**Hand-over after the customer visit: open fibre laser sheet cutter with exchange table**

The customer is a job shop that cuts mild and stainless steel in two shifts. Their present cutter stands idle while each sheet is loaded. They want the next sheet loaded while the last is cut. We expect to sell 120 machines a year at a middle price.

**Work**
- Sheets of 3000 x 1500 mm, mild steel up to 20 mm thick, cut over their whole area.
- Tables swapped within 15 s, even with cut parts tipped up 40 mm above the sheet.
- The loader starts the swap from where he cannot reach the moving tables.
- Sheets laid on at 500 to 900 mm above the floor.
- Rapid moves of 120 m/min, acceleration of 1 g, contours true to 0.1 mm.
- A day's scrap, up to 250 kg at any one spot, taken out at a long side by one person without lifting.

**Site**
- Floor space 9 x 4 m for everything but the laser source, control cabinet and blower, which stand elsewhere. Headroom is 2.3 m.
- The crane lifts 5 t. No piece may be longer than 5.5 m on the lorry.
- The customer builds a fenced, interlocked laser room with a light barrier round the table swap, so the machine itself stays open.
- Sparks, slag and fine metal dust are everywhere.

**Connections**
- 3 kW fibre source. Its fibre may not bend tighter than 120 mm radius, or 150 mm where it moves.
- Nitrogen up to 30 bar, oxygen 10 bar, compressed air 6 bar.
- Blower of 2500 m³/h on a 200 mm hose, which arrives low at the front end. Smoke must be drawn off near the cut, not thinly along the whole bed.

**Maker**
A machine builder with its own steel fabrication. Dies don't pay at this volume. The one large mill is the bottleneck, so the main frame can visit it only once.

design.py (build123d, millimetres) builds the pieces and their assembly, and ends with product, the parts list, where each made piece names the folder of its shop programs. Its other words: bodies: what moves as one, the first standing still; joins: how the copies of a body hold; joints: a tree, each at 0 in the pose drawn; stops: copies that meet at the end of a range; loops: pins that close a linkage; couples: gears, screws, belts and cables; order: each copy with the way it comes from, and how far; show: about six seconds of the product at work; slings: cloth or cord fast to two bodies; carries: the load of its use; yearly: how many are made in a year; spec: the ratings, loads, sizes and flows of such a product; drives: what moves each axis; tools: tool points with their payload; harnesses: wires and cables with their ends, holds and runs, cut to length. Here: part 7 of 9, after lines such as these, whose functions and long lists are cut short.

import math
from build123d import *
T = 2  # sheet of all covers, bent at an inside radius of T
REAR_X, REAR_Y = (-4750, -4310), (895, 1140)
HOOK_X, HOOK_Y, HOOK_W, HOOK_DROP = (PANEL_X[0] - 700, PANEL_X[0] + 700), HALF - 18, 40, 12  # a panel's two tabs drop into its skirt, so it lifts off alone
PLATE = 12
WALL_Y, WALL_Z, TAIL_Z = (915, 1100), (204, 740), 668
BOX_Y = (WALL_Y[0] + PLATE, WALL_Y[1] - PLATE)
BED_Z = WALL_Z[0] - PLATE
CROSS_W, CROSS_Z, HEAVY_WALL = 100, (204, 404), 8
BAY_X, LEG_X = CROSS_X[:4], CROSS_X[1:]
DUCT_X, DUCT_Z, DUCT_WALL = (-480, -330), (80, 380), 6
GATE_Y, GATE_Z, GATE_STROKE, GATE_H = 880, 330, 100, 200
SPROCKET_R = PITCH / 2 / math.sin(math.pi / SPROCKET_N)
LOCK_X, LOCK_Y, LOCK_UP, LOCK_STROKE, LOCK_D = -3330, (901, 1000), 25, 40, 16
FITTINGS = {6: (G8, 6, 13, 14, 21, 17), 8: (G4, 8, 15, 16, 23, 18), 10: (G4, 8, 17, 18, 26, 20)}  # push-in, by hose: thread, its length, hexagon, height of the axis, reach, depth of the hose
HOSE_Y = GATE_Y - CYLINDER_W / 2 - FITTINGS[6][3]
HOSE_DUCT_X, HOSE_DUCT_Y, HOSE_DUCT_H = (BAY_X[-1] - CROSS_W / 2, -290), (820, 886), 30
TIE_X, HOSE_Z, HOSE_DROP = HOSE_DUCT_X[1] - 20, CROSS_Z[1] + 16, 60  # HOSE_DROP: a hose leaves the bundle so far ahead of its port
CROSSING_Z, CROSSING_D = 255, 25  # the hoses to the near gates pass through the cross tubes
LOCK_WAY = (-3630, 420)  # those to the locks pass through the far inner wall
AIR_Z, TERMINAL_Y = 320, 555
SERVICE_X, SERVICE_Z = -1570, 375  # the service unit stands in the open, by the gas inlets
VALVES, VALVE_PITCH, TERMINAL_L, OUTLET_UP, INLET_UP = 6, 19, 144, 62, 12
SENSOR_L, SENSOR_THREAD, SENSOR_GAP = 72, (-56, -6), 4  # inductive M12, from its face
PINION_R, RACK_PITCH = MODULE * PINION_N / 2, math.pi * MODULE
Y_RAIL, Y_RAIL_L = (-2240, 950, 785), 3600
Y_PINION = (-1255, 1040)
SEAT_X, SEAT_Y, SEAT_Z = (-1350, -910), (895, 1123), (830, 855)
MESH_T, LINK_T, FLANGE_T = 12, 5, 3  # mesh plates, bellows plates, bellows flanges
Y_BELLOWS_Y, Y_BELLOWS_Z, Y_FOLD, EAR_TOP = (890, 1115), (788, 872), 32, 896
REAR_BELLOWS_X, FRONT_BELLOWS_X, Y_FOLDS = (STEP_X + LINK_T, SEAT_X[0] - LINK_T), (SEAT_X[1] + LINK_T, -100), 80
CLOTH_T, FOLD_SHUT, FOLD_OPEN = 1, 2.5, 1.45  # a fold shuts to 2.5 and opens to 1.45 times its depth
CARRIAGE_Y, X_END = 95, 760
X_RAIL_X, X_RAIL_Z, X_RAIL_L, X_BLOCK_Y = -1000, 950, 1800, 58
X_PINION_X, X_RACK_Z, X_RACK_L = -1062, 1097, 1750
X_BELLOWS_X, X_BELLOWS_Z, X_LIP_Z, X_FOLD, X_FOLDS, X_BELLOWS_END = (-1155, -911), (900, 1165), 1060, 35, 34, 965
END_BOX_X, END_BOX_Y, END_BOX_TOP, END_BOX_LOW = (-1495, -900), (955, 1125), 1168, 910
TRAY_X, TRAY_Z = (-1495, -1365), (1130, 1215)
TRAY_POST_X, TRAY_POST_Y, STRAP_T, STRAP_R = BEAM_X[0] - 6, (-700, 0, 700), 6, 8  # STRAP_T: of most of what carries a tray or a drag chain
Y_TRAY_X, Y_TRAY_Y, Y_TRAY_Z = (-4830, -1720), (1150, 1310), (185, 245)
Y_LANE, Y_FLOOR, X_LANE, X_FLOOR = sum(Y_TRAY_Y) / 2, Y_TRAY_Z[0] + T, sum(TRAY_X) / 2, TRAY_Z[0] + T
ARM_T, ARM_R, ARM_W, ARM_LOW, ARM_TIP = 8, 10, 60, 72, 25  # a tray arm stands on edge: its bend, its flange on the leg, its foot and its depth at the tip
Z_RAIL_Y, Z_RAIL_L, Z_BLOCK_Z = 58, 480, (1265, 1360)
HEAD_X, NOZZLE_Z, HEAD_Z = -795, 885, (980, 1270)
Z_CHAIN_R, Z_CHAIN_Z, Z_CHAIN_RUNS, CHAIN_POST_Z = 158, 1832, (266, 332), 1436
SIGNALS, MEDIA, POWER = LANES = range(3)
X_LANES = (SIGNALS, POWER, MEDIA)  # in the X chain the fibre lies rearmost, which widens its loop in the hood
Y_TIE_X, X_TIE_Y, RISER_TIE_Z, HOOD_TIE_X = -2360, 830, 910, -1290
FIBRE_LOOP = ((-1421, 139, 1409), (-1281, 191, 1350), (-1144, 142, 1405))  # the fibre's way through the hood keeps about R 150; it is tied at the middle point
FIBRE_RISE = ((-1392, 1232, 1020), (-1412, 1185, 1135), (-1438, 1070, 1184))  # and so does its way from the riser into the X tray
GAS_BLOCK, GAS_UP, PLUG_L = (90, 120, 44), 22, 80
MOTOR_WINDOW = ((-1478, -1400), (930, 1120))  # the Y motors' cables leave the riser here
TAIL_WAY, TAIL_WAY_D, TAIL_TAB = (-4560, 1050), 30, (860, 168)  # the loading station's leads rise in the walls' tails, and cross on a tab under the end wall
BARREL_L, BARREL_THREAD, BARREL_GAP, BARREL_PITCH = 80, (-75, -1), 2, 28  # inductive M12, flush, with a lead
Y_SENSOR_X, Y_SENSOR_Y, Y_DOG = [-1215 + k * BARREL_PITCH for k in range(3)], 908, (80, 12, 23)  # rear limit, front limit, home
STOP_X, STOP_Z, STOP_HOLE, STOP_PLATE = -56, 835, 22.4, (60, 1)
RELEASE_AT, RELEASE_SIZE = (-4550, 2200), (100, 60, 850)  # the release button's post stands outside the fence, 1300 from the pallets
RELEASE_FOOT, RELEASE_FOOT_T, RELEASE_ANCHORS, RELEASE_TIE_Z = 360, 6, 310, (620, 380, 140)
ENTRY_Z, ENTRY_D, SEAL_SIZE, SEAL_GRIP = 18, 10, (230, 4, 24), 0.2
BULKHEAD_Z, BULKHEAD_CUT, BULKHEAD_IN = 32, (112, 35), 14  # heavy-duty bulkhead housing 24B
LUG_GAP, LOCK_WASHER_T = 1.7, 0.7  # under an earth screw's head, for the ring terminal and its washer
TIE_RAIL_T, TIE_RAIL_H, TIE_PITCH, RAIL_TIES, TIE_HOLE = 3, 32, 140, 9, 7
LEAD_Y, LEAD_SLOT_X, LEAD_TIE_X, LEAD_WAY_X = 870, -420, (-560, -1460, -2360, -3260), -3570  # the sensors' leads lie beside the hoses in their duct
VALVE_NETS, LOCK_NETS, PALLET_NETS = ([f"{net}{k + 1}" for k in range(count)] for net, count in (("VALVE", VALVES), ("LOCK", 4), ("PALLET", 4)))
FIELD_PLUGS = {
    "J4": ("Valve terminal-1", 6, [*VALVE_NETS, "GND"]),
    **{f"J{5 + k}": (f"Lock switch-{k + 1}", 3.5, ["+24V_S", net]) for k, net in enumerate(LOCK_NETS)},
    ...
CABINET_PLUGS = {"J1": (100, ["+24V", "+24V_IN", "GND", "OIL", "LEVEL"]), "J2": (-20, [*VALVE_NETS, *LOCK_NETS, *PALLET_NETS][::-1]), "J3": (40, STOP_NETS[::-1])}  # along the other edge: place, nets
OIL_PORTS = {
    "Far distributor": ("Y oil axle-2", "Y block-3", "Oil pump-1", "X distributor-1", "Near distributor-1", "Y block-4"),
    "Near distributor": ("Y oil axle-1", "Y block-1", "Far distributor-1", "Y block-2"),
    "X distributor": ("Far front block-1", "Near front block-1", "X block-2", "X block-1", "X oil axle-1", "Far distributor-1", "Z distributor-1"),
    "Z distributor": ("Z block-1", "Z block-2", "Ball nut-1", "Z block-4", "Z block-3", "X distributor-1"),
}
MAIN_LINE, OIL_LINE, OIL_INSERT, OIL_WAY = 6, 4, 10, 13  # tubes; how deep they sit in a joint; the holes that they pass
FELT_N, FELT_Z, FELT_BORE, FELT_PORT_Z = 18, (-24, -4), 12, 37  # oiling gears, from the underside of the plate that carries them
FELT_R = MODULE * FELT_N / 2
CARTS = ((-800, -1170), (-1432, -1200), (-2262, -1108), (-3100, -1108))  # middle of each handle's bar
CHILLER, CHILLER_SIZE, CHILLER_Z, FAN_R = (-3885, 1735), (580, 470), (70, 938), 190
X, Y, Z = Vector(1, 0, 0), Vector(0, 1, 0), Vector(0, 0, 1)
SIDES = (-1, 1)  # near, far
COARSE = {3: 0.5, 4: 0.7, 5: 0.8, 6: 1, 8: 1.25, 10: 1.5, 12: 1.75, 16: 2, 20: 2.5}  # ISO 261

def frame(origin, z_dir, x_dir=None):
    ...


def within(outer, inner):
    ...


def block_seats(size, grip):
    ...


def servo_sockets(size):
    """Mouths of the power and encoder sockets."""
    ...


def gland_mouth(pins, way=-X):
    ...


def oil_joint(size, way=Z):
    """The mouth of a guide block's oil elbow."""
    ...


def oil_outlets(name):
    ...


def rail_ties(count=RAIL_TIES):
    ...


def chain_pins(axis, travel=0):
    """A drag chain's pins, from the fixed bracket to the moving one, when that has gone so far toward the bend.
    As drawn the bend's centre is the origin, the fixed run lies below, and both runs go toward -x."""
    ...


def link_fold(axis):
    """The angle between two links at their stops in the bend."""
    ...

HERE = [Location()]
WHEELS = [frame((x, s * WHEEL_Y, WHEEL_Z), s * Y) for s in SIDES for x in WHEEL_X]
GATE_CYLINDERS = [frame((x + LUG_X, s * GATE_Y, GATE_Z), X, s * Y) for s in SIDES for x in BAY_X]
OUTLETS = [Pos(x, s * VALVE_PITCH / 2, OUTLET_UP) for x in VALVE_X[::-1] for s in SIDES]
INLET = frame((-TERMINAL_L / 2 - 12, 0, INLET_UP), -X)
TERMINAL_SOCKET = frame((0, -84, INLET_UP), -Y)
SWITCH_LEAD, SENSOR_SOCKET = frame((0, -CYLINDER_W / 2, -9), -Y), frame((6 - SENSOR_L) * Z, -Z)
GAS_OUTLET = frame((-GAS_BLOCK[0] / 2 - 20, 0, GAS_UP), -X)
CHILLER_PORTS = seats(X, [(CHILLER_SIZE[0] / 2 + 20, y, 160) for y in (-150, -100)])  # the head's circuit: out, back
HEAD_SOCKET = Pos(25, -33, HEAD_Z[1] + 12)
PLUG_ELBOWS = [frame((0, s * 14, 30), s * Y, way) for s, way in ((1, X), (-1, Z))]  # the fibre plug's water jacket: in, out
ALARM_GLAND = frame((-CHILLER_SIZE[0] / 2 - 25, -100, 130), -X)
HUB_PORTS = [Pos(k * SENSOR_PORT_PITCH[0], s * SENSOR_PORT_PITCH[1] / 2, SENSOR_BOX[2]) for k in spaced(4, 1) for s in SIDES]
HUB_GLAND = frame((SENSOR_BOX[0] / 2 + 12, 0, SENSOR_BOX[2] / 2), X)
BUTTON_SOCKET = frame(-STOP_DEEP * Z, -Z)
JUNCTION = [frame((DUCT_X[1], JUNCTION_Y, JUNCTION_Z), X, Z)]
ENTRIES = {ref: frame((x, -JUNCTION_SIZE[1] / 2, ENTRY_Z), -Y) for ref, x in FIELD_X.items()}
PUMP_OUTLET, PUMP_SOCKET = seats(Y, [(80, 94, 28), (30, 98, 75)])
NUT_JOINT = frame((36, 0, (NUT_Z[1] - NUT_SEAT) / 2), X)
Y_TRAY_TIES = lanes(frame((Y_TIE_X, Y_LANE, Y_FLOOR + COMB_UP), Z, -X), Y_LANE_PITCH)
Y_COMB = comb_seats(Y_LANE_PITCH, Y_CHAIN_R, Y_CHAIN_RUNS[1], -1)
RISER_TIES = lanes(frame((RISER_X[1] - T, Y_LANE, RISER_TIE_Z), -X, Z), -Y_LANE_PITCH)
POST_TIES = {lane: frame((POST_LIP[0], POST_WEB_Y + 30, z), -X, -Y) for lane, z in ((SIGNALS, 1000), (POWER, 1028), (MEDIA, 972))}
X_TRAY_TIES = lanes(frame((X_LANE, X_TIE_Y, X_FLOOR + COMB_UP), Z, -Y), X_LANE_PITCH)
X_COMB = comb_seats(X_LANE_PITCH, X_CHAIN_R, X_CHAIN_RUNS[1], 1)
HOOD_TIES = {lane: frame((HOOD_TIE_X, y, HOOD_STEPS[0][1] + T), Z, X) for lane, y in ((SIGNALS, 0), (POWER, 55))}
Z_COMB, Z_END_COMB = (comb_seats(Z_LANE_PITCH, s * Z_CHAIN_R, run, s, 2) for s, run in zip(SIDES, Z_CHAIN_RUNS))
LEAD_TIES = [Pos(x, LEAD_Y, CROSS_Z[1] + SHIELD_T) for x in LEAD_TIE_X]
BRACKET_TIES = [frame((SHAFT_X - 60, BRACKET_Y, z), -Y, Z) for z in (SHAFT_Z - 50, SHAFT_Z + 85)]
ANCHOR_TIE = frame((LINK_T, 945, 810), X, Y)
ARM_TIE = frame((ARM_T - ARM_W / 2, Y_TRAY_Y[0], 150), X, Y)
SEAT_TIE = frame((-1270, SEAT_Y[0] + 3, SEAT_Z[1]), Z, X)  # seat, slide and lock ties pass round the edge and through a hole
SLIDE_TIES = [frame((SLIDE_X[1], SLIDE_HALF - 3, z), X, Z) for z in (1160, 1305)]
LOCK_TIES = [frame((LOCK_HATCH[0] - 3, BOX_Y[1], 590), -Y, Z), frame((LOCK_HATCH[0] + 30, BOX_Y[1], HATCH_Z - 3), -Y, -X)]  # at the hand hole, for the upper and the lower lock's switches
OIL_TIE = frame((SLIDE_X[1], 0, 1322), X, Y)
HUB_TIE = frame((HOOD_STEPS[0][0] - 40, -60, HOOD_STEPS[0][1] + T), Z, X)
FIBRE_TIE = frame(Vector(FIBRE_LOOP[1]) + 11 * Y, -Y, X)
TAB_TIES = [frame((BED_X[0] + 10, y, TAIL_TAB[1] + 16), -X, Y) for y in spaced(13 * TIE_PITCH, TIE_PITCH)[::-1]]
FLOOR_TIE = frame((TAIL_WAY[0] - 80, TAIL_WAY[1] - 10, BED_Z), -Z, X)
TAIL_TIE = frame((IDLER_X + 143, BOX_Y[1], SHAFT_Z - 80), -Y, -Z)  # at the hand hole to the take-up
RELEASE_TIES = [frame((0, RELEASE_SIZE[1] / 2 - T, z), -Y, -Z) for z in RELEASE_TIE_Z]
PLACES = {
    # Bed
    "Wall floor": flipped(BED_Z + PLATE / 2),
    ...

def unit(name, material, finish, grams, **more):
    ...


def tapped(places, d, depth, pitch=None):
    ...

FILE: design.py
def stud(d, start, end, pitch=None):
    return [{"male": True, "d": d, "pitch": pitch or COARSE[d], "from": [0, 0, start], "to": [0, 0, end]}]


def push_in(kind, hose, grams):
    (thread, pitch), length = FITTINGS[hose][:2]
    return unit(f"push-in {kind}, {hose} mm tube, 10 bar", "brass and pbt", "black plastic", grams, threads=stud(thread, 0, -length, pitch))


def distributor(name):
    ports = len(OIL_PORTS[name])
    return unit(f"oil distributor with metering units, {ports} tube joints, 20 bar", "aluminium and brass", "brass", 20 + 18 * ports)


def edging(size, grams):
    return unit(f"rubber edge profile, cut for an opening {size[0]} x {size[1]}", "rubber", "black rubber", grams)


def way_cover(across, high, folds, depth, grams):
    shut, drawn_out = (round(folds * fold + 2 * FLANGE_T) for fold in (FOLD_SHUT, FOLD_OPEN * depth))
    return unit(f"bellows way cover {across[1] - across[0]} x {high[1] - high[0]}, {folds} folds {depth} deep, {shut} to {drawn_out} long", "rubber coated fabric", "black rubber", grams, flexible=True)


STEEL, S355, SHEET, C45, ALLOY, ALUMINIUM = "mild steel S235", "structural steel S355", "steel DC01", "steel C45", "alloy steel 42CrMo4", "aluminium 6061-T6"
GALVANISED = "galvanised steel DX51D"
DARK, GREY, PALE, WHITE, SILVER = "#1c1e1e paint", "#777877 paint", "#c4c3c6 paint", "#e9e7e6 paint", "#c9cacc paint"
ZINC, BLACKENED, SMOKED = "zinc steel", "blackened steel", "#2b2a2c plastic"
Y_GUIDE, X_GUIDE, Z_GUIDE = (f"profile rail and carriage {size}, standard, {length} long" for size, length in ((30, Y_RAIL_L), (25, X_RAIL_L), (20, Z_RAIL_L)))
Y_SERVO, X_SERVO, Z_SERVO = (f"AC servo motor with plain shaft, {rating}" for rating in ("flange 130, 400 V 1.3 kW, 1500 rpm rated, 4500 at most", "flange 80, 230 V 1 kW, rotor 2 kg cm2, 3000 rpm rated, 6000 at most", "flange 60, 230 V 0.4 kW, 3000 rpm, brake 24 V"))
Y_GEARBOX, X_GEARBOX = "planetary gearbox, flange 115, ratio 5, 290 N m, clamp hub 22", "planetary gearbox, flange 90, ratio 8, 120 N m, clamp hub 19"
BALL_SCREW = "ball screw and nut 16 x 10, thread 376 long, 10.8 kN"
BK12, BF12 = "fixed screw support BK12, block 60 x 43, axis 25 high", "free screw support BF12, block 60 x 43, axis 25 high"
WORM_UNIT, IEC_MOTOR = "worm gearbox 063, ratio 15, bore 25, motor 90 B14, 140 N m", "induction motor for an inverter, frame 90L B14, 1.5 kW, 1420 rpm, 400 V, spring brake 10 N m 24 V"
PILLOW_UNIT, IDLER_UNIT = "pillow block ball bearing UCP 205 for a shaft of 25", "idler sprocket 12B-1, 19 teeth, on a ball bearing, bore 16"
WHEEL_BEARING = "double-row angular contact ball bearing 3204 2RS, 20 x 47 x 20.6"
GATE_AIR, LOCK_AIR = (f"compact air cylinder ISO 21287, bore 32, stroke {stroke}, 10 bar, magnetic piston" for stroke in (GATE_STROKE, LOCK_STROKE))
PROXIMITY = "inductive sensor M12, long barrel, non-flush, 8 mm, PNP 24 V, plug M12"
SENSOR = unit(PROXIMITY, "brass, nickel plated", "nickel", 32, threads=stud(12, *SENSOR_THREAD, 1))
SENSOR_NUT = unit("sensor lock nut M12 x 1, 17 across flats", "brass, nickel plated", "nickel", 5, threads=tapped(HERE, 12, 4, 1))
X_CARRIAGE = unit(X_GUIDE, "bearing steel", "ground steel", 510, threads=tapped(block_seats(25, 0), 6, 8))
AXIS_SENSOR = unit("inductive sensor M12 x 80, flush, 4 mm, PNP 24 V, with lead", "brass, nickel plated", "nickel", 36, threads=stud(12, *BARREL_THREAD, 1))
STOP_UNIT, FELT_UNIT = "mushroom emergency stop switch for a 22 mm hole, head 40, twist release, 2 NC, 24 V, plug M12", "felt oiling gear, module 2, 18 teeth, on a hollow axle M10"
X_CHAIN_UNIT, Y_CHAIN_UNIT, Z_CHAIN_UNIT = "drag chain 35 x 75 inside, R 150, travel 1520", "drag chain 42 x 115 inside, R 200, travel 3140", "drag chain 35 x 55 inside, R 150, travel 300"
FELT_GEAR, FELT_AXLE = unit(FELT_UNIT, "felt", "#d8d2c0 plastic", 7), unit(FELT_UNIT, "steel", ZINC, 42, threads=stud(10, 0, 15))
HEAD = "fibre laser cutting head 3 kW, autofocus 24 V, with height sensor and QBH fibre plug"
HINGE, CASTOR = "die-cast surface hinge 42 x 45", "fixed weld-on castor, iron wheel 50 x 24, 80 kg"
LONG_HINGE, RELEASE_UNIT = "weld-on continuous hinge 32 x 525", "push-button switch for a 22 mm hole, spring return, 2 NO, 24 V, plug M12"
CHILLER_UNIT = "dual-circuit water chiller for a 3 kW fibre laser, single-phase 230 V 3.2 kW"
RUBBER_BUFFER = unit("rubber buffer 30 x 30 M8, stud 20 mm", "rubber", "black rubber", 50, threads=stud(8, 0, -20))
Y_COVER = way_cover(Y_BELLOWS_Y, Y_BELLOWS_Z, Y_FOLDS, Y_FOLD, 2100)
X_COVER = way_cover(X_BELLOWS_X, X_BELLOWS_Z, X_FOLDS, X_FOLD, 1300)
REACH = 2000  # the usual way in at a step of the assembly


def every(*pieces):
    return [f"{piece}-{k + 1}" for piece in pieces for k in range(len(PLACES[piece]))]


def share(k, parts, *pieces):
    """Of each piece, the copies that belong to side, pallet, bay or cart k of so many."""
    return [copy for piece in pieces for n, copy in enumerate(every(piece)) if n * parts // len(PLACES[piece]) == k]


def place_of(copy):
    piece, _, n = copy.rpartition("-")
    return PLACES[piece][int(n) - 1]


def run_of(first, last):
    """The pieces listed from first to last."""
    names = list(PLACES)
    return names[names.index(first):names.index(last) + 1]


def joined(how, piece, *others):
    """Each copy of piece with its own among the copies of the others."""
    ours, theirs = every(piece), every(*others)
    return [[copy, theirs[n * len(theirs) // len(ours)], how] for n, copy in enumerate(ours)]


def put(copies, way=Z, travel=REACH):
    return {"put": [copies] if isinstance(copies, str) else copies, "from": [round(v) for v in way], "travel": travel}


def axially(copies, travel=120):
    """Steps that bring copies in along their own z axis."""
    ways = {}
    for copy in copies:
        ways.setdefault(tuple(round(v) for v in Plane(place_of(copy)).z_dir), []).append(copy)
    return [put(names, way, travel) for way, names in ways.items()]


def screwed(*pieces):
    return [step for piece in pieces for step in axially(every(piece))]


def sideways(*pieces, sense=1, travel=REACH):
    return [put(half, sense * s * Y, travel) for s, half in zip(SIDES, (every(*pieces)[:len(every(*pieces)) // 2], every(*pieces)[len(every(*pieces)) // 2:]))]


def built(name, steps, way=Z, travel=REACH):
    return [{"group": name, "steps": steps}, put("@" + name, way, travel)]


def slide(name, on, at, axis, travel, **more):
    return {"name": name, "type": "slide", "on": on, "moves": name, "at": tuple(at), "axis": tuple(axis), "range": travel, **more}


def hinge(name, on, place, axis, **more):
    return {"name": name, "type": "hinge", "on": on, "moves": name, "at": tuple(place.position), "axis": tuple(axis), **more}


def link_angles(axis, travel=0):
    """By link, from the moving bracket on: the pin that it turns on, and how far it is folded there."""
    pins = chain_pins(axis, CHAIN_AXES[axis][2] * travel)
    runs = [*[b - a for a, b in zip(pins, pins[1:])], -X]
    folds = [(pin, a.get_angle(b)) for pin, a, b in zip(pins[1:], runs, runs[1:])]
    return dict(zip(LINK_NAMES[axis][::-1], folds[::-1]))


def link_hinges(axis):
    """Each link turns between its two stops."""
    place, links = place_of(f"{axis} chain bracket-1"), AT_REST[axis]
    return [hinge(link, on, place * Pos(pin), Plane(place).y_dir, range=(-fold, link_fold(axis) - fold), limp=True) for on, (link, (pin, fold)) in zip([CHAIN_AXES[axis][0], *links], links.items())]


def fixed_pin(axis):
    """A drag chain's first link is pinned in the fixed bracket."""
    place = place_of(f"{axis} chain bracket-1")
    return {"between": [LINK_NAMES[axis][0], CHAIN_AXES[axis][1]], "at": tuple((place * Pos(chain_pins(axis)[0])).position), "axis": tuple(Plane(place).y_dir)}

def traverse(*legs):
    steps, start, now = [], {}, {}
    for pose, seconds in legs:
        count = math.ceil(max(abs(pose[joint] - start.get(joint, 0)) for joint, *_ in CHAIN_AXES.values() if joint in pose) / SHOW_STEP)
        clock = [seconds * math.acos(1 - 2 * k / count) / math.pi for k in range(count + 1)]
        for k in range(1, count + 1):
            move = {joint: start.get(joint, 0) + (to - start.get(joint, 0)) * k / count for joint, to in pose.items()}
            for axis, (joint, *_) in CHAIN_AXES.items():
                if joint in pose:
                    move |= {link: fold - AT_REST[axis][link][1] for link, (_, fold) in link_angles(axis, move[joint]).items()}
            steps.append({"move": {joint: to for joint, to in move.items() if abs(to - now.get(joint, 0)) > 1e-4}, "seconds": round(clock[k] - clock[k - 1], 3), "steady": True})
            now |= move
        start |= pose
    return steps


def stops(joint, travel, *pairs):
    return [{"joint": joint, "at": at, "between": pair} for at, pair in zip(travel, (pairs[0], pairs[-1]))]


def couple(follows, drive, ratio, *between, **more):
    return {"follows": follows, "drive": drive, "ratio": ratio, "between": between, **more}


def drive(joint, case, output, rated, peak, speed, brake=False):
    return {"joint": joint, "by": [case, output], "rated": rated, "peak": peak, "speed": speed, "brake": brake}


def led(copies, *moves):
    """A way in of several moves, from the place outward."""
    return {"put": [copies] if isinstance(copies, str) else copies, "path": [tuple(move) for move in moves]}


def hook_on(panels, s):
    """Side panels come down beside the deck, and drop into their skirts."""
    return led(panels, (HOOK_DROP + 1) * Z, 22 * s * Y, 600 * Z)


def threaded(*pieces):
    return {"put": every(*pieces), "in_place": "threaded"}


def each(way, *pieces, travel=REACH):
    return [put(every(piece), way, travel) for piece in pieces]


def pallet_steps(k):
    def own(*pieces):
        return share(k, 2, *pieces)

    steps = [put(own(piece)) for piece in ("Pallet side", "Pallet end", "Pallet brace", "Slat holder", "Chain dog", "Switch flag")]
    steps.append(put(own("Catch lug"), SIDES[k] * Z))
    if k == 0:
        steps.append(put("Calibration plate-1"))
    for n, place in enumerate(WHEELS, k * len(WHEELS) + 1):
        out = Plane(place).z_dir
        steps += [put(f"Axle boss-{n}", -out, 50),
                  {"group": f"wheel {n}", "steps": [put(f"Pallet wheel-{n}"), put([f"Wheel bearing outer-{n}", f"Wheel bearing inner-{n}"], -out)]},
                  led(f"@wheel {n}", 10 * out, -100 * Z)]
    return [*steps, *axially(own("Wheel axle")), put(own("Slat"))]


def rack_drive_steps(axis, k, count):
    def own(*pieces):
        return share(k, count, *[f"{axis} {piece}" for piece in pieces])

    return built(f"{axis} drive {k + 1}", [
        put(own("mesh plate")), put(own("reducer case", "reducer shaft", "reducer hub")),
        *[led(screw, 25 * Z, 4 * (place_of(screw).position - place_of(own("reducer case")[0]).position).project_to_plane(Plane.XY)) for screw in own("reducer screw")],
        put(own("pinion"), -Z), put(own("motor case", "motor shaft")), put(own("motor screw"))])


def button_steps(kind, n):
    out = Plane(place_of(f"{kind} body-{n}")).z_dir
    return [put([f"{kind} body-{n}", f"{kind} head-{n}"], out), put(f"{kind} nut-{n}", -out, 60)]


def socket(copy, mouth, by="fitting", **more):
    """An end of a harness; mouth is given in the piece's coordinates, with z pointing out."""
    plane = Plane(place_of(copy) * mouth)
    return {"on": copy, "by": by, "at": tuple(plane.origin), "out": tuple(plane.z_dir), **more}


def arm(copy, way=X, hose=6, seat=Location()):
    """The mouth of a push-in elbow or tee."""
    up, reach = FITTINGS[hose][3:5]
    return socket(copy, seat * frame(up * Z + reach * way, way))


def hold(at, way, **by):
    return {**by, "at": tuple(at), "along": tuple(way)}


def tie(copy, seat, cables, **more):
    """A cable tie round these cables, on a seat in the piece's coordinates."""
    across = math.hypot(*[line["d"] for line in cables]) * (1.2 if len(cables) > 1 else 1)
    plane = Plane(place_of(copy) * seat)
    return hold(plane.origin + plane.z_dir * (across / 2 + 0.5), plane.x_dir, tie=copy, **more)


def hose(start, end, d=6, kind="PU hose"):
    return {"kind": f"{kind} {d} mm", "d": d, "from": start, "to": end}


def cable(kind, start, end, first_pin, amps, nets=None, earth_way=""):
    """Its cores lie on a row of pins at its start, but the earth core on the leading PE contact, or on that way of its earth bar; nets: their names there, if a board gives them."""
    name, d, cores, *pins = CABLES[kind]
    nets = nets or [net if net == "PE" else f"{end} {net}" for net in cores]
    row = [f"PE{earth_way}" if net == "PE" else str(first_pin + k) for k, net in enumerate(nets)]
    return {"kind": name, "d": d, "from": start, "to": end,
            "cores": [[net, row[k], str(pins[k] if pins else k + 1), colour, amps * (net != "PE")] for k, (net, colour) in enumerate(zip(nets, cores.values()))]}


def earth(screw, way):
    """A ring terminal under the head of this screw."""
    plane = Plane(place_of(screw)).offset(-LUG_GAP)
    return {"on": screw, "by": "ring M6", "at": tuple(plane.origin), "out": tuple(way), "row": tuple(plane.z_dir)}


def tail(copy):
    """Where a barrel sensor's lead leaves it."""
    return socket(copy, frame(-BARREL_L * Z, -Z), "lead")


def rail_holds(copy, cables, ties):
    return {f"{copy} tie {k + 1}": tie(copy, seat, cables) for k, seat in enumerate(ties)}


def in_row(names, pitch=TIE_PITCH):
    """From tie to tie."""
    return [step for name in names for step in (pitch + 1, name)][1:]


def bundled(*via):
    return {"via": list(via), "cover": "ties"}


def single(name, after, start, end, line, length, *points, **holds):
    return {"name": name, "after": after, "ends": {line["from"]: start, line["to"]: end}, "holds": holds, "runs": [[line["from"], length, *points, line["to"]]], "cables": [line]}


def valve_hoses():
    """Two hoses from each valve, along the duct to a far gate's tees or a lock's elbows."""
    ends = {f"outlet {k + 1}": socket("Valve terminal-1", mouth) for k, mouth in enumerate(OUTLETS)}
    ends |= {copy: arm(copy) for copy in every("Gate tee", "Lock elbow")}
    holds = {"tie": hold((TIE_X, HOSE_Y, HOSE_Z), -X, tie="Hose duct-1"), "wall": hold((LOCK_WAY[0], BOX_Y[0] + 10, LOCK_WAY[1]), Y)}
    runs = [[f"outlet {k + 1}", 430 + 20 * (k // 2), (-150, 720, 370), "tie"] for k in range(len(OUTLETS))]
    last = "tie"
    for copy in sorted(every("Gate tee"), key=lambda copy: -place_of(copy).position.X):
        drop = f"over {copy}"
        holds[drop] = hold((place_of(copy).position.X + HOSE_DROP, HOSE_Y, HOSE_Z), -X)
        runs += [bundled(last, math.ceil(holds[last]["at"][0] - holds[drop]["at"][0]), drop), [drop, 103, copy]]
        last = drop
    runs.append(bundled(last, 374, (HOSE_DUCT_X[0], HOSE_Y, HOSE_Z), (LOCK_WAY[0] + 5, WALL_Y[0] - 25, HOSE_Z), "wall"))
    runs += [["wall", length, (LOCK_WAY[0] + 80, place_of(copy).position.Y, place_of(copy).position.Z - 110), copy] for copy, length in zip(every("Lock elbow"), (485, 445, 405, 335))]
    return {"name": "Valve hoses", "after": "Valve terminal screw-1", "ends": ends, "holds": holds, "runs": runs,
            "cables": [hose(f"outlet {k + 1}", copy) for k, copy in enumerate(every("Gate tee", "Lock elbow"))]}


def cross_hose(k):
    """From a far gate's tee through the cross tube to the same port of the near gate."""
    bay = BAY_X[k // 2]
    half = [(bay + CROSS_W / 2, HOSE_Y), (bay, HOSE_Y - 60)]
    return single(f"Cross hose {k + 1}", "Valve terminal screw-1", arm(f"Gate tee-{k + 1}", -X), arm(f"Gate elbow-{k + 1}"), hose("tee", "elbow"), (1935, 2190)[k % 2],
                  *[(x, s * y, CROSSING_Z) for s in (1, -1) for x, y in half[::s]])


def trunk(lane, in_y, in_x, in_z):
    """Holds and runs of one bundle, from the Y tray through the drag chains; in_y, in_x, in_z: its cables in each chain."""
    holds = {"Y tray": tie("Y tie comb-1", Y_TRAY_TIES[lane], in_y), "Y comb": tie("Y chain bracket-1", Y_COMB[lane], in_y), "riser": tie("Chain riser-1", RISER_TIES[lane], in_y),
             "X tray": tie("X tie comb-1", X_TRAY_TIES[X_LANES.index(lane)], in_x), "X comb": tie("X chain bracket-1", X_COMB[X_LANES.index(lane)], in_x)}

    def chained(axis, start, end):
        plane = Plane(place_of(f"{axis} chain bracket-1"))
        a, b = (plane.to_local_coords(Vector(holds[name]["at"])) for name in (start, end))
        radius = abs(b.Z - a.Z) / 2
        bend = [tuple(plane.from_local_coords(point)) for point in ((0, a.Y, a.Z), (radius, a.Y, (a.Z + b.Z) / 2), (0, b.Y, b.Z))]
        return {"via": [start, round(math.pi * radius - a.X - b.X), *bend, end], "chain": True}

    rise = (610, *FIBRE_RISE) if lane == MEDIA else (705, (X_LANE, Y_LANE, TRAY_Z[0]), (X_LANE, END_BOX_Y[1], TRAY_Z[1]))
    runs = [chained("Y", "Y tray", "Y comb"), bundled("Y comb", 408, "riser"),
            bundled("riser", *rise, "X tray"), chained("X", "X tray", "X comb")]
    if in_z:
        holds |= {"Z comb": tie("Z chain bracket-1", Z_COMB[lane], in_z), "mast": tie("Z chain end-1", Z_END_COMB[lane], in_z)}
        runs.append(chained("Z", "Z comb", "mast"))
    return holds, runs


def servo_tree(lane, connector, pins, plugs, cables, lengths, to_gantry, to_carriage, to_head=()):
    """Ends, holds and runs from a connector on the Y tray to the four servos; the further lines share their way."""
    ends = {"connector": socket(connector, gland_mouth(pins), f"heavy-duty {pins}", drawn=connector, amps=CONTACT_AMPS[pins], fitted_in_place=True)}
    for line, (copy, size), plug in zip(cables, (("Y motor case-1", 130), ("Y motor case-2", 130), ("X motor case-1", 80), ("Z motor case-1", 60)), plugs):
        ends[line["to"]] = socket(copy, servo_sockets(size)[lane != POWER], plug, after=UNCOVERED)
    near_y, far_y, x, z = list(ends)[1:]
    in_x = [*cables[2:], *to_carriage, *to_head]
    holds, runs = trunk(lane, [*cables[:2], *to_gantry, *in_x], in_x, to_head)
    holds |= {post: tie(post, POST_TIES[lane], cables[:1]) for post in every("Tray post")} | {"hood": tie("Hood back-1", HOOD_TIES[lane], in_x)}
    low = POST_TIES[lane].position.Z - 20
    runs += [bundled("connector", 199, "Y tray"), ["riser", 362, (WINDOW_X - 10, Y_TRAY_Y[0], ends[far_y]["at"][2] - 40), far_y],
             ["riser", lengths["post"], (WINDOW_X, Y_TRAY_Y[0], low + 5), (WINDOW_X, Y_PINION[1], low + 15), *ALONG_BEAM, lengths["near Y"], near_y],
             bundled("X comb", lengths["hood"], tuple(Vector(holds["X comb"]["at"]) + (0, 85, -60)), tuple(Vector(holds["hood"]["at"]) + (-90, 10, 30)), "hood"), ["hood", lengths["X"], x],
             ["hood", lengths["Z"], (HEAD_X - 2 * Z_CHAIN_R, CARRIAGE_Y + (lane - MEDIA) * 65, ends[z]["at"][2] - 40), z]]
    return ends, holds, runs


def power_harness():
    """The servos' cables, and the earth bonds of gantry and carriage."""
    cables = [cable("large motor", "connector", "near Y motor", 1, 5.1, earth_way=1), cable("large motor", "connector", "far Y motor", 5, 5.1, earth_way=2),
              cable("small motor", "connector", "X motor", 9, 5.7, earth_way=3), cable("braked motor", "connector", "Z motor", 13, 2.8, earth_way=4)]
    ends, holds, runs = servo_tree(POWER, "Axis connector-1", 24, ("M23 6", "M23 6", "M12 power 4", "M12 power 6"), cables,
                                   {"post": 645, "near Y": 410, "hood": 370, "X": 156, "Z": 425}, [BOND], [BOND])
    ends |= {"gantry": {**earth("Gantry earth screw-1", -X), "after": UNCOVERED}, "carriage": {**earth("Carriage earth screw-1", -X), "after": UNCOVERED}}
    runs += [["riser", 490, (WINDOW_X + 22, Y_TRAY_Y[0], 985), (WINDOW_X + 30, 1000, 945), (SEAT_X[0], Y_RAIL[1], EAR_TOP + 15), "gantry"],
             ["hood", 415, (X_PINION_X, CARRIAGE_Y + 90, 1380), "carriage"]]
    return {"name": "Servo power", "after": "Z chain link-1", "ends": ends, "holds": holds, "runs": runs, "cables": cables,
            "wires": [["PE", f"connector.PE{way}", f"{end}.1", BOND["kind"]] for way, end in ((5, "gantry"), (6, "carriage"))]}


def signal_harness():
    """The encoders, the cutting head, the Y axis's sensors and the carriage's sensor box."""
    encoders = [cable("encoder", "connector", f"{axis} encoder", 4 * k + 1, 0.2) for k, axis in enumerate(("near Y", "far Y", "X", "Z"))]
    head, hub = cable("head", "connector", "head", 17, 1.5), cable("sensor box", "connector", "sensor box", 25, 0.1)
    sensors = [cable("axis sensor", "connector", copy, 34 + 3 * k, 0.02) for k, copy in enumerate(every("Y sensor"))]
    ends, holds, runs = servo_tree(SIGNALS, "Signal connector-1", 64, ("M17 8", "M17 8", "M12 4", "M12 4"), encoders,
                                   {"post": 580, "near Y": 430, "hood": 330, "X": 166, "Z": 490}, sensors, [hub], [head])
    ends |= {"head": socket("Head body-1", HEAD_SOCKET, "M12 8"), "sensor box": socket("Sensor box-1", HUB_GLAND, "lead")} | {copy: tail(copy) for copy in every("Y sensor")}
    holds |= {"seat": tie("Far end seat-1", SEAT_TIE, sensors, after=UNCOVERED), "step": tie("Hood back-1", HUB_TIE, [hub])}
    runs += [["hood", 385, "Z comb"], ["mast", 175, "head"], ["hood", 149, "step", 280, (X_PINION_X + 50, CARRIAGE_Y - 55, 1360), "sensor box"],
             bundled("riser", 465, (WINDOW_X + 22, Y_TRAY_Y[0], 962), (WINDOW_X + 22, 1000, 925), (SEAT_X[0], Y_SENSOR_Y, EAR_TOP + 15), "seat"),
             *[["seat", length, copy] for copy, length in zip(every("Y sensor"), (75, 105, 135))]]
    return {"name": "Servo signals", "after": "Z chain link-1", "ends": ends, "holds": holds, "runs": runs, "cables": [*encoders, head, hub, *sensors]}


def hub_lead(copy, port, *way, **holds):
    """From the sensor box to one of the carriage's sensors."""
    ends = {"box": socket("Sensor box-1", HUB_PORTS[port], "M8 3", keyed="numbered sleeves"), copy: tail(copy)}
    return {"name": f"{copy} lead", "after": "Sensor box screw-1", "ends": ends, "holds": holds, "runs": [["box", *way, copy]],
            "cables": [cable("axis sensor", copy, "box", 1, 0.02, ["+24V", copy, "0V"])]}


def field_tree(refs):
    """Ends, holds, runs and cables of these plugs of the distribution board, as far as the box's seal."""
    ends = {ref: {"board": "Distribution board-1", "ref": ref, "fitted_in_place": True, "keyed": "coding tabs", "after": BOX_FITTED} for ref in refs}
    holds = {f"seal {ref}": hold((JUNCTION[0] * ENTRIES[ref] * Pos(0, 0, -T - SEAL_SIZE[1] / 2)).position, Y, by="Cable seal-1", after=BOX_FITTED) for ref in refs}
    cables = {}
    for ref in refs:
        copy, _, nets = FIELD_PLUGS[ref]
        kind, amps = FIELD_LOADS[copy.rpartition("-")[0]]
        cables[copy] = cable(kind, ref, copy, 1, amps, nets)
    return ends, holds, [[ref, 31.2, f"seal {ref}"] for ref in refs], cables


def valve_cable():
    ends, holds, runs, cables = field_tree(["J4"])
    ends["Valve terminal-1"] = socket("Valve terminal-1", TERMINAL_SOCKET, "D-sub 9", row=tuple(Y))
    rail = rail_holds("Tie rail-2", cables.values(), rail_ties()[3:6])
    runs.append(["seal J4", 325, (DUCT_X[1] + 12, -130, DUCT_Z[0]), *in_row(rail), 310, (DUCT_X[1] + 10, TERMINAL_Y - 50, DUCT_Z[0]), "Valve terminal-1"])
    return {"name": "Valve cable", "after": BOX_FITTED, "ends": ends, "holds": holds | rail, "runs": runs, "cables": list(cables.values())}


def pump_cable():
    ends, holds, runs, cables = field_tree(["J14"])
    ends["Oil pump-1"] = socket("Oil pump-1", PUMP_SOCKET, "M12 4")
    rail = rail_holds("Tie rail-1", cables.values(), rail_ties()[-2:])
    runs.append(["seal J14", 130, (DUCT_X[1] + 10, -160, DUCT_Z[1] - 10), *in_row(rail), 192, "Oil pump-1"])
    return {"name": "Pump cable", "after": "Pump screw-1", "ends": ends, "holds": holds | rail, "runs": runs, "cables": list(cables.values())}


def bed_leads():
    """The pallets' switches, the locks' switches and the stop button."""
    refs = list(FIELD_PLUGS)[1:-1]
    ends, holds, runs, cables = field_tree(refs)
    locks, pallets, stop = every("Lock switch"), every("Pallet sensor"), "Stop body-1"
    front, rear = ([cables[copy] for copy in group] for group in ([stop, *pallets[:2]], locks + pallets[2:]))
    ends |= {copy: socket(copy, SWITCH_LEAD, "lead") for copy in locks} | {copy: socket(copy, SENSOR_SOCKET, "M12 4", keyed="numbered sleeves") for copy in pallets}
    ends[stop] = socket(stop, BUTTON_SOCKET, "M12 4")
    loop = [(STOP_X + x, y, STOP_Z + z) for x, y, z in ((-30, 1025, 5), (-20, 975, 50), (5, 900, 25), (15, 900, -45), (10, 960, -35))]  # lets the cover come clear before it is unplugged
    rail = rail_holds("Tie rail-1", front + rear, rail_ties()[5:2:-1])
    corner = {f"corner {k + 1}": tie("Tie rail-1", seat, rear) for k, seat in enumerate(rail_ties()[2::-1])}
    duct = rail_holds("Hose duct-1", rear, LEAD_TIES)
    holds |= rail | corner | duct | {"wall": hold((LEAD_WAY_X, BOX_Y[0] + 10, LOCK_WAY[1]), Y),
                                     "lower": tie("Switch bracket-1", BRACKET_TIES[0], front, after="Switch bracket screw-1"),
                                     "upper": tie("Switch bracket-1", BRACKET_TIES[1], front[:2], after="Switch bracket screw-1"),
                                     "bar": tie("Tie lug-1", rail_ties(1)[0], front[:1]), "anchor": tie("Bellows anchor-4", ANCHOR_TIE, front[:1])}
    holds |= {f"{level} lock": tie("Far outer wall-1", seat, rear[:2], after="Lock screw-1") for level, seat in zip(LEVELS, LOCK_TIES)}
    first, *_, fork = rail
    runs += [[f"seal {ref}", length, (DUCT_X[1] + 12, 0, DUCT_Z[1]), first] for ref, length in zip(refs, (425, 405, 390, 375, 360, 345, 335, 325, 315))]
    runs += [bundled(*in_row(rail | corner), 295, (DUCT_X[1] - 15, HOSE_Y - 8, DUCT_Z[1] + 12), (LEAD_SLOT_X + 35, LEAD_Y - 6, DUCT_Z[1] + 13), (LEAD_SLOT_X - 15, LEAD_Y - 6, CROSS_Z[1] + 4), list(duct)[0]),
             {"via": in_row(duct, LEAD_TIE_X[0] - LEAD_TIE_X[1]), "in": "Hose duct-1"}, bundled(list(duct)[-1], 360, (HOSE_DUCT_X[0], LEAD_Y, HOSE_Z - 4), "wall"),
             *[["wall", length, to] for to, length in zip(["upper lock", "lower lock", *pallets[2:]], (275, 230, 400, 200))],
             *[[f"{LEVELS[k // 2]} lock", length, copy] for k, (copy, length) in enumerate(zip(locks, (180, 205, 125, 155)))],
             bundled(fork, 360, "lower", 136, "upper"), ["upper", 180, pallets[0]], ["lower", 195, pallets[1]], ["upper", 280, "bar", 230, "anchor", 505, *loop, stop]]
    return {"name": "Bed leads", "after": BOX_FITTED, "ends": ends, "holds": holds, "runs": runs, "cables": list(cables.values())}


def box_wires():
    """From the control connector to the board."""
    ends = {ref: {"board": "Distribution board-1", "ref": ref} for ref in CABINET_PLUGS}
    ends["connector"] = socket("Control connector-1", frame(-BULKHEAD_IN * Z, -Z), "heavy-duty 24", drawn="Control connector-1", amps=CONTACT_AMPS[24])
    pins = [(net, f"{ref}.{k + 1}") for ref, (_, nets) in CABINET_PLUGS.items() for k, net in enumerate(nets)]
    return {"name": "Box wires", "after": BOX_FITTED, "ends": ends, "runs": [["connector", length, ref] for ref, length in zip(CABINET_PLUGS, (135, 70, 80))],
            "wires": [[net, f"connector.{k + 1}", pin, *SUPPLY_WIRES.get(net, ("0.5 mm2 blue", 0.13))] for k, (net, pin) in enumerate(pins)]}


def main_earth():
    ends = {"cabinet": {"by": "open", "at": (DUCT_X[1] - 30, -150, 4), "out": tuple(-Y)}, "bed": earth("Bed earth screw-1", -Z)}
    return {"name": "Main earth", "after": BOX_FITTED, "ends": ends, "holds": {"rail": tie("Tie rail-2", rail_ties()[0], [MAIN_EARTH])},
            "runs": [["cabinet", 205, "rail", 190, (DUCT_X[1] + 5, -470, DUCT_Z[0] - 10), "bed"]], "wires": [["PE", "cabinet.1", "bed.1", MAIN_EARTH["kind"]]]}


def tray_earth():
    ends = {"cabinet": {"by": "open", "at": (SERVICE_X + 20, Y_TRAY_Y[1], 4), "out": tuple(-Y)}, "tray": earth("Tray earth screw-1", -Z)}
    return {"name": "Tray earth", "after": TRAY_FITTED, "ends": ends, "runs": [["cabinet", 295, "tray"]], "wires": [["PE", "cabinet.1", "tray.1", MAIN_EARTH["kind"]]]}


def station_socket(way):
    return socket("Station connector-1", gland_mouth(16, way), "heavy-duty 16", drawn="Station connector-1", amps=CONTACT_AMPS[16], fitted_in_place=True)


def station_leads():
    """The loading station's two stop buttons."""
    near_stop, far_stop = buttons = every("Stop body")[1:]
    cables = [cable("control", "connector", copy, 4 * k + 1, 0.05) for k, copy in enumerate(buttons)]
    ends = {"connector": {**station_socket(-X), "after": TRAY_FITTED}} | {copy: socket(copy, BUTTON_SOCKET, "M12 4", keyed="numbered sleeves") for copy in buttons}
    tab = rail_holds("End wall-1", cables[:1], TAB_TIES)
    holds = tab | {"near floor": tie("Wall floor-1", FLOOR_TIE * Pos(0, 0, -PLATE) * Rot(180, 0, 0), cables[:1]), "far floor": tie("Wall floor-2", FLOOR_TIE, cables[1:]),
                   "near tail": tie("Near outer wall-1", TAIL_TIE * Pos(0, 0, -PLATE) * Rot(0, 180, 0), cables[:1]), "far tail": tie("Far outer wall-1", TAIL_TIE, cables[1:])}
    (x, y), under = TAIL_WAY, (REAR_X[0] - 30, 1065, BED_Z - 20)
    runs = [["connector", 335, under, *in_row(tab), 250, "near floor"], ["connector", 255, under, "far floor"],
            *[[f"{hand} floor", 450, (x, s * (y - 10), WALL_Z[0] + 20), f"{hand} tail"] for hand, s in zip(HANDS, SIDES)],
            ["near tail", 345, (x, -y, TAIL_Z), near_stop], ["far tail", 345, (x, y, TAIL_Z), far_stop]]
    return {"name": "Station leads", "after": "Lock screw-1", "ends": ends, "holds": holds, "runs": runs, "cables": cables}


def floor_leads():
    """Over the floor to the button that releases an exchange, and to the chiller's alarm contacts."""
    cables = [cable("control", "connector", "release", 9, 0.05), cable("control", "connector", "chiller alarm", 13, 0.05)]
    ends = {"connector": station_socket(X), "release": socket("Release body-1", BUTTON_SOCKET, "M12 4"), "chiller alarm": socket("Chiller cabinet-1", ALARM_GLAND, "lead")}
    post = rail_holds("Release post-1", cables[:1], RELEASE_TIES)
    runs = [["connector", 885, (REAR_X[0] + 100, CHILLER[1] - 160, 20), "chiller alarm"],
            ["release", 155, *in_row(post, RELEASE_TIE_Z[0] - RELEASE_TIE_Z[1]), 1150, (RELEASE_AT[0], RELEASE_AT[1] - 150, 20), (REAR_X[0] - 50, CHILLER[1] - 160, 20), "connector"]]
    return {"name": "Floor leads", "after": "@release post", "ends": ends, "holds": post, "runs": runs, "cables": cables}


def supply_hose():
    """From the service unit, under the far wall and the cross duct, to the valve terminal."""
    line = hose("service unit", "valves", 8)
    ends = {"service unit": socket("Supply fitting-1", Pos(0, 0, FITTINGS[8][4]), after=TRAY_FITTED), "valves": socket("Valve terminal-1", INLET)}
    along, across = rail_holds("Tie rail-3", [line], within([Rot(0, 0, 180)], rail_ties()[2:])), rail_holds("Tie rail-2", [line], rail_ties()[:5:-1])
    run = ["service unit", 560, (SERVICE_X - 120, 1180, 300), (SERVICE_X - 90, 1150, 160), (SERVICE_X + 10, 1040, 145), *in_row(along),
           440, (DUCT_X[0], 1010, 110), (DUCT_X[1] - 45, 920, DUCT_Z[0] - 18), *in_row(across), 420, (DUCT_X[1] + 15, 410, DUCT_Z[0]), (DUCT_X[1] + 15, 400, AIR_Z - 60), "valves"]
    return {"name": "Supply hose", "after": "Valve terminal screw-1", "ends": ends, "holds": along | across, "runs": [run], "cables": [line]}


def oil_port(name, line):
    """The port of this distributor whose line goes to that copy."""
    return socket(f"{name}-1", oil_outlets(name)[OIL_PORTS[name].index(line)], after=f"{name} screw-1")


def oil_tube(start, end, d=OIL_LINE):
    return hose(start, end, d, "PA hose")


def oil_feed(name, copy, after, length, *points):
    """From a metering valve to a guide block, an oiling gear or the ball nut."""
    return single(f"Oil to {copy}", after, oil_port(name, copy), socket(copy, OIL_MOUTHS[copy.rpartition("-")[0]]), oil_tube("valve", "point"), length, *points)


def far_z_oil_lines():
    """To the Z slide's far blocks, across the slide above the head."""
    blocks = share(1, 2, "Z block")
    lines = [oil_tube(f"valve of {copy}", copy) for copy in blocks]
    ends = {f"valve of {copy}": oil_port("Z distributor", copy) for copy in blocks} | {copy: socket(copy, OIL_MOUTHS["Z block"]) for copy in blocks}
    runs = [run for line, (before, after) in zip(lines, ((280, 155), (265, 71))) for run in ([line["from"], before, (HEAD_X, CARRIAGE_Y - 85, HEAD_Z[1] - 20), "slide"], ["slide", after, line["to"]])]
    return {"name": "Oil to the far Z blocks", "after": "Z distributor screw-1", "ends": ends, "holds": {"slide": tie("Z slide-1", OIL_TIE, lines)}, "runs": runs, "cables": lines}


def near_oil_line():
    line = oil_tube("far", "near")
    return {"name": "Oil to the near side", "after": SEATS_FITTED, "cables": [line],
            "ends": {"far": oil_port("Far distributor", "Near distributor-1"), "near": oil_port("Near distributor", "Far distributor-1")},
            "holds": {post: tie(post, POST_TIES[MEDIA], [line], after="Tray post screw-1") for post in every("Tray post")}, "runs": [["far", 465, *ALONG_BEAM, 435, "near"]]}


def media_harness():
    """Light, cutting gas and cooling water to the head, and oil from the pump to each axis. The fibre runs on unbroken to the laser source."""
    ends = {"source": {"by": "open", "at": (Y_TIE_X + 500, Y_LANE, 10), "out": tuple(-X)}, "fibre plug": socket("Fibre plug-1", Pos(0, 0, PLUG_L), "lead"),
            "gas panel": socket("Gas panel-1", GAS_OUTLET), "gas": arm("Gas elbow-1", hose=10), "pump": socket("Oil pump-1", PUMP_OUTLET, after=UNCOVERED)}
    for k, way in enumerate(("flow", "return")):
        ends |= {f"chiller {way}": socket("Chiller cabinet-1", CHILLER_PORTS[k]), f"head {way}": arm(f"Water elbow-{k + 1}", hose=8), f"plug {way}": arm("Fibre plug-1", hose=8, seat=PLUG_ELBOWS[k])}
    for end, name, line in (("Y in", "Far", "Oil pump"), ("Y out", "Far", "X distributor"), ("X in", "X", "Far distributor"), ("X out", "X", "Z distributor"), ("Z in", "Z", "X distributor")):
        ends[end] = oil_port(f"{name} distributor", f"{line}-1")
    lines = [{"kind": "armoured fibre", "d": 7, "from": "source", "to": "fibre plug"}, hose("gas panel", "gas", 10, GAS_HOSE), hose("chiller flow", "head flow", 8), hose("chiller return", "plug return", 8)]
    oil = [oil_tube("pump", "Y in", MAIN_LINE), oil_tube("Y out", "X in"), oil_tube("X out", "Z in")]
    holds, runs = trunk(MEDIA, *[[*lines, tube] for tube in oil])
    across, along = rail_holds("Tie rail-2", oil[:1], within([Rot(0, 0, 180)], rail_ties()[::-1])), rail_holds("Tie rail-3", oil[:1], rail_ties())
    holds |= across | along | {"arm": tie("Tray arm-1", ARM_TIE, oil[:1], after="Y tie comb-1"), **{name: tie("Z slide-1", seat, lines[1:2]) for name, seat in zip(("slide", "slide top"), SLIDE_TIES)},
                               "seat": hold((Y_PINION[0] - 10, 935, 960), X), "hood": tie("Fibre lug-1", FIBRE_TIE, [*lines, oil[1]])}
    under = (Y_TIE_X + 130, Y_LANE, Y_TRAY_Z[0] - 25)
    runs += [["source", 560, under, "Y tray"], ["gas panel", 497, "Y tray"], ["mast", 90.2, "fibre plug"], ["head return", 97, "plug flow"], ["mast", 215, "slide top", 146, "slide", 153, "gas"],
             bundled("X comb", 340, FIBRE_LOOP[0], "hood", 331, FIBRE_LOOP[2], "Z comb"),
             ["pump", 570, (DUCT_X[1] + 80, -503, 366), (DUCT_X[1] + 80, -470, 300), (DUCT_X[1] + 50, -480, 80), *in_row(across), 485, (DUCT_X[1] - 60, 940, DUCT_Z[0] - 18), (DUCT_X[0], 1030, 120), *in_row(along),
              275, "arm", 575, (LEG_X[0] - ARM_W / 2, Y_LANE + 20, 120), under, "Y tray"],
             bundled("riser", 535, (WINDOW_X - 22, Y_TRAY_Y[0], 990), (WINDOW_X - 22, 1000, 945), (WINDOW_X + 50, 935, 950), "seat"), ["seat", 135, "Y in"], ["seat", 148, "Y out"],
             ["hood", 355, (X_PINION_X - 30, CARRIAGE_Y + 70, 1330), "X in"], ["Z comb", 355, (X_PINION_X - 10, CARRIAGE_Y + 65, 1370), "X out"],
             ["mast", 435, (HEAD_X, CARRIAGE_Y - 75, 1370), (HEAD_X + 25, CARRIAGE_Y - 90, 1170), "Z in"]]
    for way, length, drop, end in (("flow", 1880, 235, "head flow"), ("return", 1915, 130, "plug return")):
        runs += [[f"chiller {way}", length, (Y_TIE_X, ends[f"chiller {way}"]["at"][1], 20), (Y_TIE_X + 220, Y_LANE + 150, 40), under, "Y tray"], ["mast", drop, end]]
    return {"name": "Fibre and hoses", "after": "Chiller cabinet-1", "ends": ends, "holds": holds, "runs": runs, "cables": [*lines, hose("head return", "plug flow", 8), *oil]}


GAS_HOSE = "100 bar braided PTFE hose"  # bursts at 400 bar; cleaned for oxygen
PHASES, EARTH_CORE = {"U": "brown", "V": "black", "W": "grey"}, {"PE": "green-yellow"}
SENSOR_CORES = {"+24V": "brown", "signal": "black", "0V": "blue"}
CABLES = {  # name, diameter, the cores by net, and their pins at the far end if not in a row
    "large motor": ("4x1.5 screened robot cable", 8.5, PHASES | EARTH_CORE, 1, 2, 6, "PE"),  # M23 power, 5 + PE
    "small motor": ("4x1 screened robot cable", 7.4, PHASES | EARTH_CORE, 1, 2, 3, "PE"),  # M12 S-coded, 3 + PE
    "braked motor": ("6x0.75 screened robot cable", 8, {**PHASES, "brake+": "red", "brake-": "blue", **EARTH_CORE}, 1, 2, 3, 4, 5, "PE"),  # M12 M-coded, 5 + PE
    "encoder": ("4x0.34 screened robot cable", 6, {"+5V": "red", "0V": "black", "data+": "blue", "data-": "white"}),
    "head": ("8x0.5 screened robot cable", 8, {"+24V": "red", "0V": "black", "focus": "white", "enable": "brown", "alarm": "grey", "height": "blue", "analogue 0V": "violet", **EARTH_CORE}),
    "sensor box": ("10x0.14 robot cable", 6.6, {"+24V": "brown", "0V": "blue", "Z up": "white", "X near": "green", "X home": "yellow", "X far": "grey", "Z down": "pink",
                                                "Z upper pallet": "black", "door": "violet"}),  # sockets 1 to 8 in DIN 47100 colours; socket 6, red, is spare
    "axis sensor": ("3x0.14 robot cable", 3.5, SENSOR_CORES, 1, 4, 3),
    "pallet sensor": ("3x0.25 cable", 4.5, SENSOR_CORES, 1, 4, 3),
    "reed switch": ("2x0.14 cable", 3.5, {"+24V": "brown", "signal": "blue"}),
    "valves": ("7x0.25 cable", 6, dict(zip([*VALVE_NETS, "0V"], ("white", "brown", "green", "yellow", "grey", "pink", "blue"))), *range(1, VALVES + 1), 9),
    "control": ("4x0.5 cable", 6, {"1": "white", "2": "brown", "3": "green", "4": "yellow"}),
    "gas": ("6x0.34 screened cable", 6.5, {"+24V": "brown", "0V": "white", "oxygen": "green", "nitrogen": "yellow", "pressure": "grey", "analogue 0V": "pink"}),
    "chiller": ("3x2.5 cable", 9.5, {"L": "brown", "N": "blue", **EARTH_CORE}, "L", "N", "PE"),
}
FIELD_LOADS = {"Valve terminal": ("valves", 0.75), "Lock switch": ("reed switch", 0.02), "Pallet sensor": ("pallet sensor", 0.02), "Stop body": ("control", 0.05), "Oil pump": ("control", 1.1)}
SUPPLY_WIRES = {"+24V": ("1 mm2 blue", 0.8), "+24V_IN": ("1 mm2 blue", 1.9), "GND": ("1 mm2 white", 1.9)}
BOND, MAIN_EARTH = {"kind": "4 mm2 flex green-yellow", "d": 4.2}, {"kind": "10 mm2 green-yellow", "d": 6.1}
CONTACT_AMPS = {64: 10, 24: 16, 16: 16, 6: 16}
BOX_FITTED, SEATS_FITTED, UNCOVERED = "Bed earth screw-1", "Far distributor screw-1", "Z motor screw-1"  # the steps after which ends are plugged that are covered later
TRAY_FITTED = "Tray arm screw-1"
WINDOW_X = sum(MOTOR_WINDOW[0]) / 2
ALONG_BEAM = in_row(every("Tray post")[::-1], TRAY_POST_Y[2] + 1)
OIL_MOUTHS = {"Y block": oil_joint(30), "X block": oil_joint(25), "Near front block": oil_joint(25, Y), "Far front block": oil_joint(25, -Y), "Z block": oil_joint(20),
              "Ball nut": NUT_JOINT, "Y oil axle": Pos(0, 0, FELT_PORT_Z), "X oil axle": Pos(0, 0, FELT_PORT_Z)}
GATES = [f"fume gate {k + 1}" for k in range(len(GATE_CYLINDERS))]
CART_NAMES = [f"scrap cart {k + 1}" for k in range(len(CARTS))]
LEVELS, HANDS = ("upper", "lower"), ("near", "far")
PALLET_FRAME = run_of("Pallet side", "Switch flag")
STOP_NAMES = ["stop button", *[f"{hand} station stop button" for hand in HANDS]]
BUTTONS = {name: share(k, len(STOP_NAMES), "Stop head", "Stop body") for k, name in enumerate(STOP_NAMES)} | {"release button": every("Release head", "Release body")}
RACK_TURN, FELT_TURN, CHAIN_TURN = (math.degrees(1 / r) for r in (PINION_R, FELT_R, SPROCKET_R))  # degrees a millimetre
# By drag chain: its axis's joint, the body of its fixed bracket, and 1 if the joint's travel is toward the bend
CHAIN_AXES = {"Y": ("gantry", "bed", -1), "X": ("carriage", "gantry", -1), "Z": ("head", "carriage", 1)}
LINK_NAMES = {axis: [copy.replace("-", " ") for copy in every(f"{axis} chain link")] for axis in CHAIN_AXES}

AT_REST, SHOW_STEP = {axis: link_angles(axis) for axis in CHAIN_AXES}, 40

bodies = {
    "bed": every("Wall floor"),
    "gantry": every("Y block", "Y block screw", *run_of("Near end seat", "Y reducer case"), "Y reducer screw", "Y motor case", "Y motor screw",
                    "Bellows link", "Link screw", "Y bellows screw", "Guard deck", "Guard cheek", *run_of("Y chain bracket", "Riser foot")) + ["Earth lock washer-2"],
    **{f"{hand} Y pinion": share(k, 2, "Y pinion", "Y reducer shaft") for k, hand in enumerate(HANDS)},
    **{f"{hand} Y rotor": share(k, 2, "Y motor shaft", "Y reducer hub") for k, hand in enumerate(HANDS)},
    "carriage": every(*run_of("X chain bracket", "X reducer case"), "X reducer screw", "X motor case", "X motor screw", *run_of("X bellows screw", "Fixed support"), "Free support", "Support screw", "Lower bumper", "Upper bumper",
                      *run_of("Z motor plate", "Z motor case"), *run_of("Z motor screw", "Z chain screw"), *run_of("Hood", "Hood screw"), "Hinge leaf", "Hinge screw", "Door catch", "Catch screw") + ["Earth lock washer-3"],
    "X pinion": every("X pinion", "X reducer shaft"),
    "X rotor": every("X motor shaft", "X reducer hub"),
    **{f"{hand} Y oil gear": share(k, 2, "Y oil gear") for k, hand in enumerate(HANDS)},
    "X oil gear": every("X oil gear"),
    **{name: [head] for name, (head, _) in BUTTONS.items()},
    "service door": every("Window frame", "Front pane", "Service door leaf"),
    "head": every(*run_of("Z block", "Head screw")),
    "Z screw": every("Ball screw", "Coupling", "Z motor shaft", "Fixed support rings", "Free support bearing", "Bearing lock nut"),
    "hood door": every("Hood door", "Door cap", "Door pane", "Door leaf", "Door screw"),
    **{f"{level} pallet": share(k, 2, *PALLET_FRAME, "Calibration plate", "Slat", "Wheel bearing inner", "Wheel axle") for k, level in enumerate(LEVELS)},
    **{f"pallet wheel {n}": [f"Pallet wheel-{n}", f"Wheel bearing outer-{n}"] for n in range(1, 2 * len(WHEELS) + 1)},
    "chain shaft": every("Cross shaft", "Shaft key", "Worm box key", "Worm box wheel", "Pillow block ring", "Pillow set screw", "Drive sprocket", "Sprocket set screw"),
    "worm": every("Worm box worm", "Pallet motor shaft"),
    **{f"{hand} idler": share(k, 2, "Idler sprocket") for k, hand in enumerate(HANDS)},
    **{f"{level} lock": share(k, 2, "Lock cylinder rod", "Lock pin") for k, level in enumerate(LEVELS)},
    **{gate: share(k, len(GATES), "Fume gate", "Gate cylinder rod", "Gate screw") for k, gate in enumerate(GATES)},
    **{cart: share(k, len(CARTS), "Cart tray", "Cart handle", "Castor fork") for k, cart in enumerate(CART_NAMES)},
    "chiller": every(*run_of("Chiller cabinet", "Chiller switch")),
    "release post": every("Release foot", "Release post", "Release body", "Release nut"),
    **{f"castor {n}": [copy] for n, copy in enumerate(every("Castor wheel"), 1)},
    **{link: [copy] for axis, links in LINK_NAMES.items() for link, copy in zip(links, every(f"{axis} chain link"))},
}

INNER_WALLS, OUTER_WALLS = ("Near inner wall", "Far inner wall"), ("Near outer wall", "Far outer wall")
RAIL_PADS = ("Near rail pad", "Far rail pad")
